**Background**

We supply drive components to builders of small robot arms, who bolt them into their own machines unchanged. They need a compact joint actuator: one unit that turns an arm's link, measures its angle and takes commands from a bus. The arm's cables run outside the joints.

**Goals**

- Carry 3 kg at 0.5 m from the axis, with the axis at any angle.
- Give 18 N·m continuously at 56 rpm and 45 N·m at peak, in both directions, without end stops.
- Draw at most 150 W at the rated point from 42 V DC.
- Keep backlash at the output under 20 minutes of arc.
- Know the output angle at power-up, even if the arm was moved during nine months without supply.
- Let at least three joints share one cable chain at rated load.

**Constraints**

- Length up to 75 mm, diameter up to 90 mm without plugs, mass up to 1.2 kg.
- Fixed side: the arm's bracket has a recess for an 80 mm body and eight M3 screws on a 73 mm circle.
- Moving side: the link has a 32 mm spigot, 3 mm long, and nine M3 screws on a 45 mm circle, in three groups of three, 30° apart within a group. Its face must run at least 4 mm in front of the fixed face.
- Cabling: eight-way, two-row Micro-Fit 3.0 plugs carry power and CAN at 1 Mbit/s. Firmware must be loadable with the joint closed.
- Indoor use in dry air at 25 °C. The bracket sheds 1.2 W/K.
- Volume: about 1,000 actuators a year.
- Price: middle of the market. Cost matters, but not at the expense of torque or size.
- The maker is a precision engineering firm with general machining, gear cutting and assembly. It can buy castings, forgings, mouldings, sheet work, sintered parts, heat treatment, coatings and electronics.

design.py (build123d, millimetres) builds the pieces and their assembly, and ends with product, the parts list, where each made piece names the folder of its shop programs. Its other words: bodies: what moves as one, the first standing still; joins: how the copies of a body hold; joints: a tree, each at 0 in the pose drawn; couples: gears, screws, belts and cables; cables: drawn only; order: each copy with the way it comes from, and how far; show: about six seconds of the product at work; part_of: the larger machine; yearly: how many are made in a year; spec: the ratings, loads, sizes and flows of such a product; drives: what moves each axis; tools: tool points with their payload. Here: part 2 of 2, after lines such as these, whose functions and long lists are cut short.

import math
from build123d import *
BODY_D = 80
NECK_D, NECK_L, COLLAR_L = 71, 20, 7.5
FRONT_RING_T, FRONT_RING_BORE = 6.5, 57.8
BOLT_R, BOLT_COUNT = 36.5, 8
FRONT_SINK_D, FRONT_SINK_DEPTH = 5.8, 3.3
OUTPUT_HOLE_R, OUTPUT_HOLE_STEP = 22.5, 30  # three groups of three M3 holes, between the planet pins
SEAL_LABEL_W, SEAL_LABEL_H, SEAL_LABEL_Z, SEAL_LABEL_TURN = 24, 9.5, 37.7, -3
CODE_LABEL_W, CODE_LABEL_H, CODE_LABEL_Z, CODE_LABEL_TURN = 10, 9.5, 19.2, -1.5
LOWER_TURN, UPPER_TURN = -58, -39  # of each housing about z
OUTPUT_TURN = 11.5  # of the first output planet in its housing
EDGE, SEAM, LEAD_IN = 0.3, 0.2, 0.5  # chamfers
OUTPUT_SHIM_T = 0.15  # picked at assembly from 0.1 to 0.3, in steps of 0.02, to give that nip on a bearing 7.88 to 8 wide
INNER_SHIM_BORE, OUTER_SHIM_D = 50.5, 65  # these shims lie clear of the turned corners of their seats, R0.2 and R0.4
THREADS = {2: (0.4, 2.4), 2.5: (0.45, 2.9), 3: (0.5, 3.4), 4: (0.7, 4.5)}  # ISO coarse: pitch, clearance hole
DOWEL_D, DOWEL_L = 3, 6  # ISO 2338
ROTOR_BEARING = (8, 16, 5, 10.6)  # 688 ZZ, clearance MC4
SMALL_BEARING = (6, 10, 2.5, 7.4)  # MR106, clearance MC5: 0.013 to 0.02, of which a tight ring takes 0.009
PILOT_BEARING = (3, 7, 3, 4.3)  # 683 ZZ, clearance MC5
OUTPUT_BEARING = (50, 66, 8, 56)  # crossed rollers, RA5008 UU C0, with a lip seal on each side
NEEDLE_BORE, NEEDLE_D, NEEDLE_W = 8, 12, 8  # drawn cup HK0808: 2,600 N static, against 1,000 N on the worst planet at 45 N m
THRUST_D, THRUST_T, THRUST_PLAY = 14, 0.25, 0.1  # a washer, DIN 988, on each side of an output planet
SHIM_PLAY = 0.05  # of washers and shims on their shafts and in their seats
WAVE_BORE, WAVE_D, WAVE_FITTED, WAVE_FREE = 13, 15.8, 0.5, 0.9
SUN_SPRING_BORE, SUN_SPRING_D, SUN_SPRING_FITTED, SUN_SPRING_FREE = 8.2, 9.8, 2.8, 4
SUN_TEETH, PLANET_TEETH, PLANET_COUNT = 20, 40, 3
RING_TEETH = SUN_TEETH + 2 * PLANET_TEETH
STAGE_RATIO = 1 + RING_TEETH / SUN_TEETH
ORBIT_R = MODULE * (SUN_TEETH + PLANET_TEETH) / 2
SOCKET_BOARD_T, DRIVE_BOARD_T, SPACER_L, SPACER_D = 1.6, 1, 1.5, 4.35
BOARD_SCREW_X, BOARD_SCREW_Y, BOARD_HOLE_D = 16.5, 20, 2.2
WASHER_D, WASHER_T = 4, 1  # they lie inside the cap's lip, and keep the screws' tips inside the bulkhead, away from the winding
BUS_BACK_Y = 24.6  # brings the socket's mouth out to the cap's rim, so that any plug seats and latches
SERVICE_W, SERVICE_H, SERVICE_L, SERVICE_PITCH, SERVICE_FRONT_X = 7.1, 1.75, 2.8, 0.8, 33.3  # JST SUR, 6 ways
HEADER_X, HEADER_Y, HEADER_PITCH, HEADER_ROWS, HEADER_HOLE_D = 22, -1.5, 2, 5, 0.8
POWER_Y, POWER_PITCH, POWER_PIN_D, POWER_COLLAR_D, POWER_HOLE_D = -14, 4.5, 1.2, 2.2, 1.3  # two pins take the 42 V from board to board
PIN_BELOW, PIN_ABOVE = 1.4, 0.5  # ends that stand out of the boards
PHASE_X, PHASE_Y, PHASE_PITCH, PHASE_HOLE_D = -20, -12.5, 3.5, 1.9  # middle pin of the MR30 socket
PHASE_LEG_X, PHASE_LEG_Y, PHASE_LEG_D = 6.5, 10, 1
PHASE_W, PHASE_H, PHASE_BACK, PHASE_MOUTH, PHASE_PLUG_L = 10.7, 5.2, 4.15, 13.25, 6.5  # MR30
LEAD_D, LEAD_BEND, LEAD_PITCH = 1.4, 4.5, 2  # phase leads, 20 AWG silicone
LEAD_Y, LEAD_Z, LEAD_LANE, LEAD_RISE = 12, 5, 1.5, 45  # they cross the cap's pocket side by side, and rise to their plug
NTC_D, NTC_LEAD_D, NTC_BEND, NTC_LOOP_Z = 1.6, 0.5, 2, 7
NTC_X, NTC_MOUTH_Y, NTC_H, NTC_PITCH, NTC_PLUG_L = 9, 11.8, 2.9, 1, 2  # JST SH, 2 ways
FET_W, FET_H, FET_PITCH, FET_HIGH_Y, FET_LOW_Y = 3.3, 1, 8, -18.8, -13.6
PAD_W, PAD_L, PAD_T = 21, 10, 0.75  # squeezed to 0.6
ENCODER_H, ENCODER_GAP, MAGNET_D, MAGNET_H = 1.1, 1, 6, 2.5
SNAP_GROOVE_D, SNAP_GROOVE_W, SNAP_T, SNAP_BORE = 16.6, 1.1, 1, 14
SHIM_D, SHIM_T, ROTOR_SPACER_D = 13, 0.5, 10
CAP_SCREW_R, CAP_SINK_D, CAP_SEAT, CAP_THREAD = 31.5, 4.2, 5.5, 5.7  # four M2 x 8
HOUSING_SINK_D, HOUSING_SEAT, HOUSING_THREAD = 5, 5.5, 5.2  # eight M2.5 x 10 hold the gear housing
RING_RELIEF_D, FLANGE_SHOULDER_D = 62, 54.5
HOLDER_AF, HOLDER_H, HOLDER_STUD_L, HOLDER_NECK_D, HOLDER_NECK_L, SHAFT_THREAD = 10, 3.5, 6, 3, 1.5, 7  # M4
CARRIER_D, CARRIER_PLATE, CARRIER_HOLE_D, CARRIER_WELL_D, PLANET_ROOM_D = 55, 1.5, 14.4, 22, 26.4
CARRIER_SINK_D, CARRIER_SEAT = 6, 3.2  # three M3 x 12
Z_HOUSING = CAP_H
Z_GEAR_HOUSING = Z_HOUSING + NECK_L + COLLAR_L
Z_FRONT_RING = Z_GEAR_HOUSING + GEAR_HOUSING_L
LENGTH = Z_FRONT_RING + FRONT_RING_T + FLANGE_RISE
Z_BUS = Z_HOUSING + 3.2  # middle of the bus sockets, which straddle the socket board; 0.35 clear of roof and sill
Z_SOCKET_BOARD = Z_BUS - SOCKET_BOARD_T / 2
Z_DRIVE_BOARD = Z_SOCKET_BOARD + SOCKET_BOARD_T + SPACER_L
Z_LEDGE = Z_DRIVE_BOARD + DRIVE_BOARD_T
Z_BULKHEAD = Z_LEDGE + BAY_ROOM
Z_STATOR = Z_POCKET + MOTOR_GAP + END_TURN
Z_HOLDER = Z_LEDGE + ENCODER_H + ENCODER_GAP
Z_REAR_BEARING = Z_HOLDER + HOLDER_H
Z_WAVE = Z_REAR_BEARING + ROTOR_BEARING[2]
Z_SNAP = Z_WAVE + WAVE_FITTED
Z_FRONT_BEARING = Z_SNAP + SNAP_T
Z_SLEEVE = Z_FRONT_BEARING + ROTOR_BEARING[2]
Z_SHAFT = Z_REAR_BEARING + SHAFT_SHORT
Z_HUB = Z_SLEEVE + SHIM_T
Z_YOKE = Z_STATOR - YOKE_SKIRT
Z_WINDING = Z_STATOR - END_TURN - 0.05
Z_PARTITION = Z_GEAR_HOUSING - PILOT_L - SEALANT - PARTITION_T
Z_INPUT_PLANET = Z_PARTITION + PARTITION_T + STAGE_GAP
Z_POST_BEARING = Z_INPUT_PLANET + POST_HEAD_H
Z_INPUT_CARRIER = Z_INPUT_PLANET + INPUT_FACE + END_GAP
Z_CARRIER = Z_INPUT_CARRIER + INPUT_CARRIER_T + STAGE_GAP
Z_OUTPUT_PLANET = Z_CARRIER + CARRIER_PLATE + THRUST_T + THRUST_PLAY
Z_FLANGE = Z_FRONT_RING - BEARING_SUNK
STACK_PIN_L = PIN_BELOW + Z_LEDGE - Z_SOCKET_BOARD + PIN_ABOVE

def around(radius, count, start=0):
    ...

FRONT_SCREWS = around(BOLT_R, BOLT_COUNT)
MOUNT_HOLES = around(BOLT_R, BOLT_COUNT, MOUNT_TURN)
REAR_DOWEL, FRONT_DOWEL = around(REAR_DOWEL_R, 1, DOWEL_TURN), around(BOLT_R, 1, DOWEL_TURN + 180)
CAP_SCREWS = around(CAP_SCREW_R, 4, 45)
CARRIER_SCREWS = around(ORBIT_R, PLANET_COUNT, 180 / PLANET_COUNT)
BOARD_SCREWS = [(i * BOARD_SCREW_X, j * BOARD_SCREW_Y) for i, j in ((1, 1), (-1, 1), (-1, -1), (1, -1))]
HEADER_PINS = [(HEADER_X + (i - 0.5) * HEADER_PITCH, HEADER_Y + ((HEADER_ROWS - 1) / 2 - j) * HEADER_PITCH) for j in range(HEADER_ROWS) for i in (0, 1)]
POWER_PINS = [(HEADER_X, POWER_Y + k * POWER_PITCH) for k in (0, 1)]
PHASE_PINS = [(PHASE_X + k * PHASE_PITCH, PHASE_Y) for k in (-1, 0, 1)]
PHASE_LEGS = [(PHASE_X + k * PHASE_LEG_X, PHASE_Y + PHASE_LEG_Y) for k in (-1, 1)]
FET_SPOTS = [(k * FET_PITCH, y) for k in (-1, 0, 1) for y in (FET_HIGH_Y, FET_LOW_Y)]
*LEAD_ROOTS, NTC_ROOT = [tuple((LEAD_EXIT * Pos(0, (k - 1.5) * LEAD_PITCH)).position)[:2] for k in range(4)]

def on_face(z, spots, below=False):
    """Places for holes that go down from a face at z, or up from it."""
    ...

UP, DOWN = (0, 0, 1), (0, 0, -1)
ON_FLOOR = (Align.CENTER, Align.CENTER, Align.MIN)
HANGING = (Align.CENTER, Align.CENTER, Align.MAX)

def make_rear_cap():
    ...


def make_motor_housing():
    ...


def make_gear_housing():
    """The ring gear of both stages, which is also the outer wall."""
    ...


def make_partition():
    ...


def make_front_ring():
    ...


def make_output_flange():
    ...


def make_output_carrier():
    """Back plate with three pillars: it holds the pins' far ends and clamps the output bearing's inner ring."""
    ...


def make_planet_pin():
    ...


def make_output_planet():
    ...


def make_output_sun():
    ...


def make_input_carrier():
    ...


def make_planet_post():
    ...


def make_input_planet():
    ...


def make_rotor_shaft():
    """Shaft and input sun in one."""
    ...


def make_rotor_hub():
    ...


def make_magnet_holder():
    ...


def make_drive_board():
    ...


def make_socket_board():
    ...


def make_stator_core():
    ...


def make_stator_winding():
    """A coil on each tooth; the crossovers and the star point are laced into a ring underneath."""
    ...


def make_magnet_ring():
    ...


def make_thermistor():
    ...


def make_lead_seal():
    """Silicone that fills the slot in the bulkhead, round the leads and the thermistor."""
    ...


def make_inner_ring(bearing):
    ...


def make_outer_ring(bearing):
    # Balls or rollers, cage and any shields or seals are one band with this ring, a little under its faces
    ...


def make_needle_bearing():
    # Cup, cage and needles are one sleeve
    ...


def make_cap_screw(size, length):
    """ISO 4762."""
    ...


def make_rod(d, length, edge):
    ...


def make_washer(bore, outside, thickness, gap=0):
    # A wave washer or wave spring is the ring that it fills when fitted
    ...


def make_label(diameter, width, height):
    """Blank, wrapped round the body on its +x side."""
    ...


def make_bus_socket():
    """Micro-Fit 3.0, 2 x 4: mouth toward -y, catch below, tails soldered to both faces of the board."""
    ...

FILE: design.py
def make_service_socket():
    """JST SUR, 6 ways, hanging under the board, mouth toward +x."""
    with BuildPart() as socket:
        Box(SERVICE_L, SERVICE_W, SERVICE_H, align=(Align.MAX, Align.CENTER, Align.MAX))
        with BuildSketch(Plane.YZ):
            with Locations((0, -SERVICE_H / 2)):
                Rectangle(7 * SERVICE_PITCH, SERVICE_H - 2 * EDGE)
                with GridLocations(SERVICE_PITCH, 0, 6, 1):
                    Rectangle(0.2, 0.5, mode=Mode.SUBTRACT)
        extrude(amount=-2, mode=Mode.SUBTRACT)
    return socket.part


def make_header():
    with BuildPart() as header:
        Box(2 * HEADER_PITCH, HEADER_ROWS * HEADER_PITCH, SPACER_L, align=ON_FLOOR)
        with Locations([(x - HEADER_X, y - HEADER_Y, -SOCKET_BOARD_T - PIN_BELOW) for x, y in HEADER_PINS]):
            Box(0.5, 0.5, STACK_PIN_L, align=ON_FLOOR)
    return header.part


def make_power_pin():
    with BuildPart() as pin:
        with Locations((0, 0, -SOCKET_BOARD_T - PIN_BELOW)):
            Cylinder(POWER_PIN_D / 2, STACK_PIN_L, align=ON_FLOOR)
        chamfer(pin.edges().filter_by(GeomType.CIRCLE), SEAM)
        Cylinder(POWER_COLLAR_D / 2, SPACER_L, align=ON_FLOOR)
    return pin.part


def phase_nose():
    """The keyed section in which the two halves of an MR30 meet."""
    with BuildSketch(Plane((0, PHASE_MOUTH, -PHASE_H / 2), (1, 0, 0), (0, -1, 0))) as nose:
        Rectangle(PHASE_W - 1, PHASE_H - 1.2)
        chamfer(nose.vertices().group_by(Axis.X)[0], 1)
        with GridLocations(PHASE_PITCH, 0, 3, 1):
            Circle(1, mode=Mode.SUBTRACT)
    return nose.sketch


def make_phase_socket():
    """MR30PW-M, hanging under the board, mouth toward +y."""
    with BuildPart() as socket:
        with Locations((0, (PHASE_BACK + PHASE_MOUTH) / 2, 0)):
            Box(PHASE_W, PHASE_MOUTH - PHASE_BACK, PHASE_H, align=HANGING)
        extrude(phase_nose(), PHASE_PLUG_L - 1, mode=Mode.SUBTRACT)
        with Locations([(x - PHASE_X, 0, -PHASE_H / 2) for x, _ in PHASE_PINS]):
            Cylinder(0.8, PHASE_H / 2 + DRIVE_BOARD_T + 0.5, align=ON_FLOOR)
            with Locations((0, -1, 0)):
                Box(2, PHASE_BACK + 1, 2, align=(Align.CENTER, Align.MIN, Align.CENTER))
        with Locations([(x - PHASE_X, y - PHASE_Y, 0) for x, y in PHASE_LEGS]):
            Box(2 * PHASE_LEG_X - PHASE_W, 2, 1, align=HANGING)
            Cylinder(0.4, DRIVE_BOARD_T + 0.5, align=ON_FLOOR)
    return socket.part


def make_phase_plug():
    with BuildPart() as plug:
        extrude(phase_nose(), PHASE_PLUG_L - 1)
        with Locations((0, PHASE_MOUTH + PHASE_PLUG_L / 2, -PHASE_H / 2)):
            Box(PHASE_W, PHASE_PLUG_L, PHASE_H - 0.2)
    return plug.part


def make_sensor_socket():
    """JST SH, 2 ways, hanging under the board, mouth toward its own -x."""
    with BuildPart() as socket:
        Box(4.25, 4, NTC_H, align=(Align.MIN, Align.CENTER, Align.MAX))
        with Locations((0, 0, -NTC_H / 2)):
            Box(3, 3, 1.8, align=(Align.MIN, Align.CENTER, Align.CENTER), mode=Mode.SUBTRACT)
    return socket.part


def make_sensor_plug():
    with BuildPart() as plug:
        with Locations((0, 0, -NTC_H / 2)):
            Box(3, 3, 1.8, align=(Align.MIN, Align.CENTER, Align.CENTER))
            Box(NTC_PLUG_L, 4, 2.6, align=(Align.MAX, Align.CENTER, Align.CENTER))
    return plug.part


def make_block(width, length, height):
    # The thermal pad, or a chip's body without its leads
    with BuildPart() as block:
        Box(width, length, height, align=ON_FLOOR)
    return block.part


# ---------------------------------------------------------------- places in one actuator
def at(z, turn=0):
    return Location((0, 0, z), turn)


def planets(z, carrier_turn):
    """Each planet rolled along the ring to its place."""
    turns = [carrier_turn + 360 * k / PLANET_COUNT for k in range(PLANET_COUNT)]
    return [Location((*around(ORBIT_R, 1, turn)[0], z), turn * (1 - RING_TEETH / PLANET_TEETH)) for turn in turns]


INPUT_TURN = STAGE_RATIO * OUTPUT_TURN + 180 / SUN_TEETH
ROTOR_TURN = STAGE_RATIO * INPUT_TURN + 180 / SUN_TEETH
SENSOR_PLACE = Location((NTC_X, NTC_MOUTH_Y, Z_SOCKET_BOARD), -90)
UNITS = {"lower": at(0, LOWER_TURN), "upper": at(LENGTH, UPPER_TURN)}


def both(piece, *places):
    return [unit * place * piece for unit in UNITS.values() for place in places]


if __name__ == "__main__":
    m2x8 = make_cap_screw(2, 8)
    small_inner, small_outer = make_inner_ring(SMALL_BEARING), make_outer_ring(SMALL_BEARING)
    carrier_screws = [at(0, OUTPUT_TURN) * place for place in on_face(Z_CARRIER + CARRIER_SEAT, CARRIER_SCREWS, below=True)]
    assembly = Compound(children=[
        *both(make_rear_cap(), at(0)),  # Rear cap
        *both(make_motor_housing(), at(Z_HOUSING)),  # Motor housing
        *both(make_gear_housing(), at(Z_GEAR_HOUSING)),  # Gear housing
        *both(make_partition(), at(Z_PARTITION)),  # Partition
        *both(make_front_ring(), at(Z_FRONT_RING)),  # Front ring
        *both(make_output_flange(), at(Z_FLANGE, OUTPUT_TURN)),  # Output flange
        *both(make_output_carrier(), at(Z_CARRIER, OUTPUT_TURN)),  # Output carrier
        *both(make_planet_pin(), *planets(Z_CARRIER, OUTPUT_TURN)),  # Planet pin
        *both(make_output_planet(), *planets(Z_OUTPUT_PLANET, OUTPUT_TURN)),  # Output planet
        *both(make_output_sun(), at(Z_INPUT_CARRIER, INPUT_TURN)),  # Output sun
        *both(make_input_carrier(), at(Z_INPUT_CARRIER, INPUT_TURN)),  # Input carrier
        *both(make_planet_post(), *planets(Z_INPUT_PLANET, INPUT_TURN)),  # Planet post
        *both(make_input_planet(), *planets(Z_INPUT_PLANET, INPUT_TURN)),  # Input planet
        *both(make_rotor_shaft(), at(Z_SHAFT, ROTOR_TURN)),  # Rotor shaft
        *both(make_rotor_hub(), at(Z_HUB, ROTOR_TURN)),  # Rotor hub
        *both(make_magnet_holder(), at(Z_HOLDER, ROTOR_TURN)),  # Magnet holder
        *both(make_drive_board(), at(Z_DRIVE_BOARD)),  # Drive board
        *both(make_socket_board(), at(Z_SOCKET_BOARD)),  # Socket board
        *both(make_stator_core(), at(Z_STATOR)),  # Stator core
        *both(make_stator_winding(), at(Z_STATOR)),  # Stator winding
        *both(make_magnet_ring(), at(Z_YOKE, ROTOR_TURN)),  # Rotor magnet ring
        *both(make_thermistor(), Pos(*NTC_ROOT, Z_WINDING)),  # Thermistor
        *both(make_lead_seal(), at(Z_BULKHEAD)),  # Lead seal
        *both(make_rod(MAGNET_D, MAGNET_H, SEAM), at(Z_HOLDER)),  # Encoder magnet
        *both(make_inner_ring(OUTPUT_BEARING), at(Z_FLANGE)),  # Output bearing inner ring
        *both(make_outer_ring(OUTPUT_BEARING), at(Z_FLANGE)),  # Output bearing outer ring
        *both(make_washer(INNER_SHIM_BORE, FLANGE_SHOULDER_D, OUTPUT_SHIM_T), at(Z_FLANGE + OUTPUT_BEARING[2])),  # Inner bearing shim
        *both(make_washer(RING_RELIEF_D, OUTER_SHIM_D, OUTPUT_SHIM_T), at(Z_FLANGE + OUTPUT_BEARING[2])),  # Outer bearing shim
        *both(make_needle_bearing(), *planets(Z_OUTPUT_PLANET, OUTPUT_TURN)),  # Output planet bearing
        *both(make_washer(NEEDLE_BORE + SHIM_PLAY, THRUST_D, THRUST_T), *planets(Z_FLANGE - THRUST_T, OUTPUT_TURN), *planets(Z_CARRIER + CARRIER_PLATE, OUTPUT_TURN)),  # Thrust washer
        *both(small_inner, *planets(Z_POST_BEARING, INPUT_TURN)),  # Input planet bearing inner ring
        *both(small_outer, *planets(Z_POST_BEARING, INPUT_TURN)),  # Input planet bearing outer ring
        *both(small_inner, at(Z_FLANGE)),  # Sun bearing inner ring
        *both(small_outer, at(Z_FLANGE)),  # Sun bearing outer ring
        *both(make_washer(SUN_SPRING_BORE, SUN_SPRING_D, SUN_SPRING_FITTED), at(Z_FLANGE + SMALL_BEARING[2])),  # Sun wave spring
        *both(make_inner_ring(PILOT_BEARING), at(Z_INPUT_CARRIER)),  # Pilot bearing inner ring
        *both(make_outer_ring(PILOT_BEARING), at(Z_INPUT_CARRIER)),  # Pilot bearing outer ring
        *both(make_inner_ring(ROTOR_BEARING), at(Z_REAR_BEARING), at(Z_FRONT_BEARING)),  # Rotor bearing inner ring
        *both(make_outer_ring(ROTOR_BEARING), at(Z_REAR_BEARING), at(Z_FRONT_BEARING)),  # Rotor bearing outer ring
        *both(make_washer(SNAP_BORE, SNAP_GROOVE_D, SNAP_T, gap=3), at(Z_SNAP)),  # Snap ring
        *both(make_washer(WAVE_BORE, WAVE_D, WAVE_FITTED), at(Z_WAVE)),  # Rotor wave washer
        *both(make_washer(ROTOR_BEARING[0] + SHIM_PLAY, ROTOR_SPACER_D, WAVE_FITTED + SNAP_T), at(Z_WAVE)),  # Rotor spacer
        *both(make_washer(ROTOR_BEARING[0] + SHIM_PLAY, SHIM_D, SHIM_T), at(Z_SLEEVE)),  # Rotor shim
        *both(make_cap_screw(3, 8), *on_face(Z_FRONT_RING + FRONT_RING_T - FRONT_SINK_DEPTH, FRONT_SCREWS)),  # Front screw
        *both(make_cap_screw(2.5, 10), *on_face(Z_GEAR_HOUSING + HOUSING_SEAT, MOUNT_HOLES)),  # Housing screw
        *both(make_cap_screw(3, 12), *carrier_screws),  # Carrier screw
        *both(m2x8, *on_face(CAP_SEAT, CAP_SCREWS, below=True)),  # Cap screw
        *both(m2x8, *on_face(Z_SOCKET_BOARD - WASHER_T, BOARD_SCREWS, below=True)),  # Board screw
        *both(make_washer(BOARD_HOLE_D, WASHER_D, WASHER_T), *on_face(Z_SOCKET_BOARD - WASHER_T, BOARD_SCREWS)),  # Board washer
        *both(make_rod(DOWEL_D, DOWEL_L, EDGE), *on_face(Z_GEAR_HOUSING - DOWEL_L / 2, REAR_DOWEL), *on_face(Z_FRONT_RING - DOWEL_L / 2, FRONT_DOWEL)),  # Dowel
        *both(make_washer(BOARD_HOLE_D, SPACER_D, SPACER_L), *on_face(Z_DRIVE_BOARD - SPACER_L, BOARD_SCREWS)),  # Board spacer
        *both(make_header(), Pos(HEADER_X, HEADER_Y, Z_DRIVE_BOARD - SPACER_L)),  # Board header
        *both(make_power_pin(), *on_face(Z_DRIVE_BOARD - SPACER_L, POWER_PINS)),  # Power pin
        *both(make_bus_socket(), *[at(Z_BUS, turn) * Pos(0, -BUS_BACK_Y, 0) for turn in (0, 180)]),  # Bus socket
        *both(make_service_socket(), Pos(SERVICE_FRONT_X, 0, Z_SOCKET_BOARD)),  # Service socket
        *both(make_phase_socket(), Pos(PHASE_X, PHASE_Y, Z_DRIVE_BOARD)),  # Phase socket
        *both(make_phase_plug(), Pos(PHASE_X, PHASE_Y, Z_DRIVE_BOARD)),  # Phase plug
        *both(make_sensor_socket(), SENSOR_PLACE),  # Sensor socket
        *both(make_sensor_plug(), SENSOR_PLACE),  # Sensor plug
        *both(make_block(FET_W, FET_W, FET_H), *on_face(Z_LEDGE, FET_SPOTS)),  # MOSFET
        *both(make_block(4.4, 5, ENCODER_H), at(Z_LEDGE)),  # Encoder chip
        *both(make_block(PAD_W, PAD_L, PAD_T), Pos(0, (FET_HIGH_Y + FET_LOW_Y) / 2, Z_BULKHEAD - PAD_T)),  # Thermal pad
        *both(make_label(BODY_D, SEAL_LABEL_W, SEAL_LABEL_H), at(SEAL_LABEL_Z, SEAL_LABEL_TURN)),  # Tamper label
        *both(make_label(NECK_D, CODE_LABEL_W, CODE_LABEL_H), at(CODE_LABEL_Z, CODE_LABEL_TURN)),  # Code label
    ])


# ---------------------------------------------------------------- the product
# The rated point holds with the front ring bolted to aluminium that sheds 1.2 W/K, such as a plate 250 x 250 x 6: its 41 W of loss then bring the
# winding to about 95 C in air at 25. With less cooling the thermistor lowers the current from 100 C on.
RATED_NM, PEAK_NM, RATED_RPM = 18, 45, 56  # estimates: 0.56 and 1.4 N m at 2000 rpm, x 36 x 0.9
BEARINGS = {"Output bearing": {"bought": "sealed crossed roller bearing RA5008 UU C0, 50x66x8", "grams": 40},
            "Input planet bearing": {"bought": "ball bearing MR106 MC5, 6x10x2.5", "grams": 0.3},
            "Sun bearing": {"bought": "ball bearing MR106 MC5, 6x10x2.5", "grams": 0.3},
            "Pilot bearing": {"bought": "BEARING 683"},
            "Rotor bearing": {"bought": "BEARING 688"}}
PER_UNIT = {"Planet pin": 3, "Output planet": 3, "Planet post": 3, "Input planet": 3, "Output planet bearing": 3, "Input planet bearing": 3,
            "Thrust washer": 6, "Rotor bearing": 2, "Front screw": BOLT_COUNT, "Housing screw": BOLT_COUNT, "Carrier screw": 3, "Cap screw": 4,
            "Board screw": 4, "Board washer": 4, "Dowel": 2, "Board spacer": 4, "Power pin": 2, "Bus socket": 2, "MOSFET": 6}


def phase_lead(root, plug_x, lane_y):
    """Points and headings: down through bulkhead and boards, across the cap's pocket, up a slope and round into the plug; about 60 long."""
    (x, y), z_plug, west, south = root, Z_DRIVE_BOARD - PHASE_H / 2, (-1, 0, 0), (0, -1, 0)
    run, rise = math.cos(math.radians(LEAD_RISE)), math.sin(math.radians(LEAD_RISE))
    top_x, top_z, foot_z = plug_x + LEAD_BEND * run, z_plug - LEAD_BEND * rise, LEAD_Z + LEAD_BEND * (1 - run)
    foot_x = top_x + (top_z - foot_z) * run / rise
    return [((x, y, Z_WINDING), DOWN), ((x, y, LEAD_Z + LEAD_BEND), DOWN), ((x - LEAD_BEND, y, LEAD_Z), west),
            ((foot_x + LEAD_BEND * rise, lane_y, LEAD_Z), west), ((foot_x, lane_y, foot_z), (-run, 0, rise)), ((top_x, lane_y, top_z), (-run, 0, rise)),
            ((plug_x, lane_y - LEAD_BEND, z_plug), south), ((plug_x, PHASE_Y + PHASE_MOUTH + PHASE_PLUG_L, z_plug), south)]


def sensor_lead(side):
    """Points and headings: down beside the phase leads, and in a slack loop round into the sensor plug; about 25 long."""
    x, y, z_plug = NTC_ROOT[0], NTC_ROOT[1] + side * NTC_LEAD_D / 2, Z_SOCKET_BOARD - NTC_H / 2
    plug_x, plug_y, bend = NTC_X - side * NTC_PITCH / 2, NTC_MOUTH_Y + NTC_PLUG_L, NTC_BEND + (1 + side) * NTC_PITCH / 2
    return [((x, y, Z_WINDING - NTC_D), DOWN), ((x, y, NTC_LOOP_Z + NTC_BEND), DOWN), ((x - NTC_BEND, y, NTC_LOOP_Z), (-1, 0, 0)),
            ((plug_x + bend, plug_y + bend, z_plug), (-1, 0, 0)), ((plug_x, plug_y, z_plug), (0, -1, 0))]


def actuator(index, unit, stands_on):
    """Bodies, joins, joints, gearing, leads and order of assembly of one actuator, whose housing belongs to the body stands_on."""
    place = UNITS[unit]

    def every(*pieces):
        counts = [PER_UNIT.get(piece.removesuffix(" inner ring").removesuffix(" outer ring"), 1) for piece in pieces]
        return [f"{piece}-{index * count + k + 1}" for piece, count in zip(pieces, counts) for k in range(count)]

    def one(piece, k=0):
        return every(piece)[k]

    def rings(bearing, k=0):
        return [one(f"{bearing} inner ring", k), one(f"{bearing} outer ring", k)]

    def point(x, y, z):
        return list((place * Pos(x, y, z)).position)

    def way(x, y, z):
        return list(Vector(point(x, y, z)) - place.position)

    def put(copies, coming_from, travel):
        return {"put": copies, "from": way(*coming_from), "travel": travel}

    def group(name, steps, coming_from, travel):
        return [{"group": f"{unit} {name}", "steps": steps}, put([f"@{unit} {name}"], coming_from, travel)]

    def hinge(body, on, spot):
        return {"name": body, "type": "hinge", "on": on, "moves": body, "at": point(*spot), "axis": UP}

    output, carrier, rotor = f"{unit} output", f"{unit} input carrier", f"{unit} rotor"
    bodies = {
        stands_on: every("Rear cap", "Motor housing", "Gear housing", "Partition", "Front ring", "Drive board", "Socket board", "Stator core", "Stator winding", "Thermistor",
                         "Lead seal", "Output bearing outer ring", "Outer bearing shim", "Rotor bearing outer ring", "Snap ring", "Rotor wave washer",
                         "Front screw", "Housing screw", "Cap screw", "Board screw", "Dowel",
                         "Board washer", "Board spacer", "Board header", "Power pin", "Bus socket", "Service socket", "Phase socket", "Phase plug", "Sensor socket", "Sensor plug", "MOSFET",
                         "Encoder chip", "Thermal pad", "Tamper label", "Code label"),
        output: every("Output flange", "Output carrier", "Planet pin", "Carrier screw", "Output bearing inner ring", "Inner bearing shim", "Thrust washer",
                      "Sun bearing outer ring", "Sun wave spring"),
        carrier: every("Input carrier", "Output sun", "Planet post", "Input planet bearing inner ring", "Sun bearing inner ring", "Pilot bearing outer ring"),
        rotor: every("Rotor shaft", "Rotor hub", "Rotor magnet ring", "Magnet holder", "Encoder magnet", "Rotor shim", "Rotor spacer", "Rotor bearing inner ring", "Pilot bearing inner ring")}
    joints = [hinge(output, stands_on, (0, 0, Z_FLANGE + OUTPUT_BEARING[2] / 2)),
              hinge(carrier, output, (0, 0, Z_FLANGE)),
              hinge(rotor, stands_on, (0, 0, Z_SNAP))]
    pairs = [("Stator core", "Motor housing", "glue"), ("Thermistor", "Stator winding", "glue"), ("Snap ring", "Motor housing", "snap"),
             ("Rotor hub", "Rotor shaft", "press"), ("Rotor magnet ring", "Rotor hub", "glue"), ("Encoder magnet", "Magnet holder", "glue"),
             ("Output sun", "Input carrier", "press"), ("Planet post", "Input carrier", "stake"), ("Planet pin", "Output flange", "press"),
             ("Sun bearing inner ring", "Output sun", "press"), ("Pilot bearing outer ring", "Output sun", "glue"),
             ("Rotor bearing inner ring", "Rotor shaft", "press"), ("Partition", "Motor housing", "glue"), ("Lead seal", "Motor housing", "glue"),
             ("MOSFET", "Drive board", "solder"), ("Encoder chip", "Drive board", "solder"), ("Phase socket", "Drive board", "solder"),
             ("Board header", "Drive board", "solder"), ("Board header", "Socket board", "solder"), ("Board spacer", "Socket board", "solder"),
             ("Power pin", "Drive board", "solder"), ("Power pin", "Socket board", "solder"),
             ("Bus socket", "Socket board", "solder"), ("Service socket", "Socket board", "solder"), ("Sensor socket", "Socket board", "solder"),
             ("Phase plug", "Phase socket", "press"), ("Sensor plug", "Sensor socket", "press"),  # plugged by hand and held by their sprung contacts
             ("Thermal pad", "Motor housing", "glue"), ("Tamper label", "Gear housing", "glue"), ("Tamper label", "Motor housing", "glue"),
             ("Code label", "Motor housing", "glue")]
    # All screws and the magnet holder go in with medium threadlocker, the gears are greased and the boards lacquered; none of it is drawn
    joins = [[copy, one(host), how] for piece, host, how in pairs for copy in every(piece)]
    joins += [[one("Dowel", 0), one("Motor housing"), "press"], [one("Dowel", 1), one("Gear housing"), "press"],
              [one("Rotor bearing outer ring", 1), one("Motor housing"), "glue"]]

    # Against its carrier a planet turns 100 / 40 times for each turn of that carrier, and its sun 40 / 20 times as fast again; the rotor's
    # joint is on the housing, so its ratio takes in the first carrier's own turn: 36 in all.
    # The rotor drives the flange; the couples are counted back from the flange, which is the controlled axis
    couples, planet_steps = [], {"Output": [], "Input": []}
    for stage, holder, z, turn in (("Output", output, Z_OUTPUT_PLANET, OUTPUT_TURN), ("Input", carrier, Z_INPUT_PLANET, INPUT_TURN)):
        for k, spot in enumerate(planets(z, turn)):
            body, planet = f"{unit} {stage.lower()} planet {k + 1}", one(f"{stage} planet", k)
            bearing = [one("Output planet bearing", k)] if stage == "Output" else rings("Input planet bearing", k)
            bodies[body] = [planet, bearing[-1]]
            joints.append(hinge(body, holder, spot.position))
            joins.append([bearing[-1], planet, "press"])
            per_turn = 1 if stage == "Output" else STAGE_RATIO
            couples.append({"follows": body, "drive": output, "ratio": -per_turn * RING_TEETH / PLANET_TEETH, "between": [planet, one("Gear housing")]})
            planet_steps[stage] += group(f"{stage.lower()} planet {k + 1}", [{"put": [planet]}, put(bearing, DOWN, 10)], DOWN, 15)
    couples += [{"follows": carrier, "drive": f"{unit} output planet 1", "ratio": -PLANET_TEETH / SUN_TEETH, "between": [one("Output sun"), one("Output planet")]},
                {"follows": rotor, "drive": f"{unit} input planet 1", "ratio": -STAGE_RATIO * PLANET_TEETH / RING_TEETH, "between": [one("Rotor shaft"), one("Input planet")]}]

    # The stator comes with its leads and plugs, which pass the slot before it is sealed; they hang out of the housing while the boards go in.
    leads = [(LEAD_D, f"{colour} rubber", phase_lead(root, x, LEAD_Y + k * LEAD_LANE))
             for k, (root, (x, _), colour) in enumerate(zip(LEAD_ROOTS, PHASE_PINS[::-1], ("yellow", "black", "red")))]
    leads += [(NTC_LEAD_D, "white plastic", sensor_lead(side)) for side in (-1, 1)]
    cables = [{"d": d, "finish": finish, "through": [[stands_on, point(*spot), way(*heading)] for spot, heading in course]} for d, finish, course in leads]

    # The gearbox is built on the upturned flange, so that each mesh is made in view, and before the next seat is entered.
    gearbox = [
        {"put": every("Output flange")},
        put(every("Inner bearing shim"), DOWN, 10), put(rings("Output bearing"), DOWN, 10), put(every("Sun wave spring"), DOWN, 8),
        put(every("Planet pin"), DOWN, 8), put(every("Thrust washer")[:PLANET_COUNT], DOWN, 12), *planet_steps["Output"],
        put(every("Thrust washer")[PLANET_COUNT:], DOWN, 4), put(every("Output carrier"), DOWN, 12), put(every("Carrier screw"), DOWN, 18),
        put(every("Gear housing"), DOWN, 16),
        *group("input stage", [{"put": every("Input carrier")}, put(every("Output sun"), UP, 5), put(rings("Sun bearing"), UP, 5), put(rings("Pilot bearing"), DOWN, 8),
                               *planet_steps["Input"], put(every("Planet post"), DOWN, 9)], DOWN, 22)]
    steps = [
        {"put": every("Motor housing")},
        put(every("Snap ring"), UP, 12),
        put(every("Rotor wave washer"), DOWN, 20),
        put(rings("Rotor bearing", 0), DOWN, 20),
        put(every("Rotor spacer"), UP, 12),
        put(rings("Rotor bearing", 1), UP, 12),
        *group("stator", [{"put": every("Stator core", "Stator winding")}, put(every("Thermistor"), DOWN, 5)], UP, 22),
        {"put": every("Lead seal"), "in_place": "poured"},
        *group("rotor", [{"put": every("Rotor shaft")}, put(every("Rotor hub"), DOWN, 16), put(every("Rotor magnet ring"), DOWN, 16), put(every("Rotor shim"), DOWN, 14)], UP, 18),
        *group("encoder magnet", [{"put": every("Magnet holder")}, put(every("Encoder magnet"), DOWN, 5)], DOWN, 22),
        put(every("Partition"), UP, 10),
        put([one("Dowel", 0)], UP, 6),
        *group("gearbox", gearbox, UP, 12),
        put(every("Housing screw"), UP, 26),
        put([one("Dowel", 1)], UP, 6),
        put(every("Outer bearing shim"), UP, 8),
        put(every("Front ring"), UP, 14),
        put(every("Front screw"), UP, 14),
        put(every("Thermal pad"), DOWN, 12),
        *group("drive", [{"put": every("Drive board")}, put(every("MOSFET", "Encoder chip"), UP, 5), put(every("Board header", "Power pin", "Phase socket"), DOWN, 8),
                         *group("socket board", [{"put": every("Socket board")}, put(every("Board spacer"), UP, 5), put([one("Bus socket", 0)], (0, -1, 0), 8),
                                                 put([one("Bus socket", 1)], (0, 1, 0), 8), put(every("Service socket", "Sensor socket"), DOWN, 5)], DOWN, 10)], DOWN, 12),
        put(every("Board washer"), DOWN, 6), put(every("Board screw"), DOWN, 12),
        {"put": every("Phase plug"), "path": [way(0, PHASE_PLUG_L - 0.5, 0), [0, 0, -10]]},
        {"put": every("Sensor plug"), "path": [way(0, 4, 0), [0, 0, -6]]},
        put(every("Rear cap"), DOWN, 8),
        put(every("Cap screw"), DOWN, 16),
        put(every("Tamper label", "Code label"), (1, 0, 0), 8)]
    drive = {"joint": output, "by": every("Stator core", "Rotor magnet ring"), "rated": RATED_NM, "peak": PEAK_NM, "speed": 6 * RATED_RPM, "brake": False}
    return {"bodies": bodies, "joins": joins, "joints": joints, "couples": couples, "cables": cables, "steps": steps, "drives": [drive]}


def made(name, material, finish, **more):
    return {name: {"folder": name.lower().replace(" ", "_"), "material": material, "finish": finish, **more}}


def bought(name, what, finish, material, grams, **more):
    return {name: {"bought": what, "finish": finish, "material": material, "grams": grams, **more}}


lower, upper = actuator(0, "lower", "lower housing"), actuator(1, "upper", "lower output")
STATOR = "frameless outer-rotor motor 6010, wound stator, 24 slots, 42 V 4 A"

product = {
    "name": "QDD-PR60-36 robot joint actuator, two units stacked",

    "yearly": 500,  # pairs: an estimate of 1,000 actuators
    "part_of": "robot arm",
    "pieces": {
        **made("Rear cap", "aluminium 6061-T6", "#8a1420 anodised aluminium"),
        **made("Motor housing", "aluminium 6061-T6", "#2e2d32 anodised aluminium"),
        **made("Gear housing", "alloy steel 42CrMo4", "#cdd0d4 polished nickel"),
        **made("Partition", "stainless steel 304", "stainless steel"),
        **made("Front ring", "aluminium 7075-T6", "polished aluminium"),
        **made("Output flange", "aluminium 7075-T6", "aluminium"),
        **made("Output carrier", "aluminium 7075-T6", "aluminium"),
        **made("Planet pin", "bearing steel 100Cr6", "steel"),
        **made("Output planet", "case-hardening steel 16MnCr5", "steel"),
        **made("Output sun", "case-hardening steel 16MnCr5", "steel"),
        **made("Input carrier", "alloy steel 42CrMo4", "steel"),
        **made("Planet post", "cold-heading steel C10C", "steel", set=True),
        **made("Input planet", "case-hardening steel 16MnCr5", "steel"),
        **made("Rotor shaft", "case-hardening steel 16MnCr5", "steel",
               threads=[{"male": False, "d": 4, "pitch": THREADS[4][0], "from": [0, 0, 0], "to": [0, 0, SHAFT_THREAD]}]),
        **made("Rotor hub", "aluminium 7075-T6", "aluminium"),
        **made("Magnet holder", "brass C360", "brass",
               threads=[{"male": True, "d": 4, "pitch": THREADS[4][0], "from": [0, 0, HOLDER_H + HOLDER_NECK_L], "to": [0, 0, HOLDER_H + HOLDER_STUD_L]}]),
        **made("Drive board", "FR4", "green plastic"),
        **made("Socket board", "FR4", "green plastic"),
        **bought("Stator core", STATOR, "blackened steel", "steel", 78),
        **bought("Stator winding", STATOR, "copper", "copper", 42),
        **bought("Rotor magnet ring", "frameless outer-rotor motor 6010, rotor with 28 NdFeB magnets", "steel", "steel", 44),
        **bought("Thermistor", "NTC thermistor bead 10k", "black plastic", "epoxy", 0.008),
        **bought("Lead seal", "silicone sealant, neutral cure", "grey rubber", "silicone", 0.13),
        "Encoder magnet": {"bought": "MAGNET 6x2.5"},  # magnetised across its diameter
        **{f"{name} {ring} ring": {**what, "finish": "steel"} for name, what in BEARINGS.items() for ring in ("inner", "outer")},
        **bought("Output planet bearing", "drawn cup needle roller bearing HK0808, 8x12x8", "steel", "steel", 2.7),
        **bought("Thrust washer", "hardened shim washer DIN 988 8x14x0.25", "steel", "spring steel", 0.2),
        **bought("Inner bearing shim", "precision shim ring 50.5x54.5, 0.1 to 0.3 thick", "steel", "spring steel", 0.4),
        **bought("Outer bearing shim", "precision shim ring 62x65, 0.1 to 0.3 thick", "steel", "spring steel", 0.35),
        **bought("Sun wave spring", f"crest-to-crest wave spring for a bore of 10, free height {SUN_SPRING_FREE:g}, 8.8 N/mm", "steel", "spring steel", 0.11),
        **bought("Rotor wave washer", f"wave washer 13x15.8x0.2, free height {WAVE_FREE:g}, 31 N/mm", "steel", "spring steel", 0.1),
        **bought("Rotor spacer", "spacer ring 8x10x1.5", "steel", "steel", 0.3),
        **bought("Snap ring", "snap ring for bores SB 16", "blackened steel", "spring steel", 0.5, flexible=True),
        **bought("Rotor shim", "shim washer 8x13x0.5", "steel", "spring steel", 0.3),
        "Front screw": {"bought": "ISO4762 M3x8", "finish": "blackened steel"},
        "Housing screw": {"bought": "ISO4762 M2.5x10", "finish": "blackened steel"},
        "Carrier screw": {"bought": "ISO4762 M3x12", "finish": "blackened steel"},
        "Cap screw": {"bought": "ISO4762 M2x8", "finish": "blackened steel"},
        "Board screw": {"bought": "ISO4762 M2x8", "finish": "blackened steel"},
        **bought("Board washer", "spacer washer 2.2x4x1", "zinc steel", "steel", 0.07),
        "Dowel": {"bought": "ISO2338 3x6"},
        **bought("Board spacer", "solder-on spacer, bore 2.2, 1.5 high", "tin", "brass", 0.15),
        **bought("Board header", "pin header 2 x 5, pitch 2", "black plastic", "PBT", 0.3),
        **bought("Power pin", "solder terminal pin 1.2 x 6 with collar, 15 A", "brass", "brass", 0.09),
        **bought("Bus socket", "Micro-Fit 3.0 connector, header 2 x 4, 5 A a pin", "black plastic", "PA6", 1.6),
        **bought("Service socket", "JST SUR connector, socket, 6 poles", "black plastic", "PA6", 0.05),
        **bought("Phase socket", "MR30PW-M connector, socket, 3 poles 15 A", "yellow plastic", "PA6", 1.5),
        **bought("Phase plug", "MR30-FB connector, plug, 3 poles 15 A", "yellow plastic", "PA6", 1.4),
        **bought("Sensor socket", "JST SH connector, socket, 2 poles", "white plastic", "PA6", 0.1),
        **bought("Sensor plug", "JST SH connector, plug, 2 poles", "white plastic", "PA6", 0.05),
        **bought("MOSFET", "MOSFET CSD19537Q3, 100 V 12 mOhm, 0.15 W", "black plastic", "epoxy", 0.03),
        **bought("Encoder chip", "magnetic encoder chip AS5047D, 14 bit", "black plastic", "epoxy", 0.06),
        **bought("Thermal pad", "thermal pad 21x10x0.75, 6 W/mK, self-adhesive", "light blue rubber", "silicone", 0.45),
        **bought("Tamper label", "self-adhesive tamper label", "#d6cf1e plastic", "PVC", 0.03),
        **bought("Code label", "self-adhesive polyester label", "white plastic", "PET", 0.01)},
    "bodies": {**lower["bodies"], **upper["bodies"], "lower output": lower["bodies"]["lower output"] + upper["bodies"]["lower output"]},
    "joins": lower["joins"] + upper["joins"] + [["Rear cap-2", "Output flange-1", "rests"]],
    "joints": lower["joints"] + upper["joints"],
    "couples": lower["couples"] + upper["couples"],
    "drives": lower["drives"] + upper["drives"],
    # 3 kg at the end of a 0.5 m link ask 15 N m; the link is the arm's, so the load stands on the axis
    "tools": [{"on": "Output flange-2", "at": [0, 0, 2 * LENGTH], "payload_kg": 3}],
    # Rails of each actuator: 42 V, 3.5 A rated and 9 A peak, from the robot's fused supply and stop switch, in at either bus socket (three pins a pole)
    #   and on through the two power pins to the drive board; 3.3 V, 0.2 A, from the step-down converter on the drive board; 11 V for the gates, from the gate driver.
    #   Backup, 2.5 to 3 V, 5 uA: from the 3.3 V or, with the supply off, for a year from the BR1225A cell (125 C) on the socket board.
    # Motor: three MOSFET half bridges, 4 A rated and 10 A peak, by the phase plug and three leads. Thermistor: converter input PA3, by the sensor plug and two leads.
    # Encoder: on the drive board's SPI. Turn counter: two magnetic latches beside it and a counting chip on the backup rail, read by I2C; it keeps the flange's angle
    #   while the supply is off. CAN, 1 Mbit/s: both bus sockets, header, transceiver. Service socket: the controller's SWD port, by the header.
    # Braking: up to 200 W go back into the 42 V line; the robot's supply has the braking capacitor and a 46 V shunt regulator, on the joints' side of its stop switch.
    #   At 47 V the controller's comparator shorts the phases, so that the winding takes the rest; the surge diode holds 9 A at 56 V, and capacitors and chips bear 60 or more.
    # The stop switch cuts the 42 V, and with it the drive torque. No brake, no fan: a load then sinks, damped by the shorted phases while its own voltage keeps the drive awake.
    "cables": lower["cables"] + upper["cables"],
    "order": lower["steps"] + [{"group": "upper actuator", "steps": upper["steps"]}, {"put": ["@upper actuator"], "from": UP, "travel": 20}],
    "show": [{"move": {"upper output": 180}, "seconds": 1.5},
             {"move": {"lower output": 180}, "seconds": 2},
             {"move": {"upper output": -90, "lower output": 60}, "seconds": 1.5},
             {"move": {"upper output": 0, "lower output": 0}, "seconds": 1}],
    "spec": {"size": [BODY_D, BODY_D, 2 * LENGTH], "volts": 42, "watts": 150,  # watts of each actuator
             "loads": [{"joint": "upper output", "newton_metres": PEAK_NM}],
             "mates": [["Output flange-2", f"PCD {2 * OUTPUT_HOLE_R:g}"], ["Front ring-2", f"PCD {2 * BOLT_R:g}"]],
             "grams": 2000}}
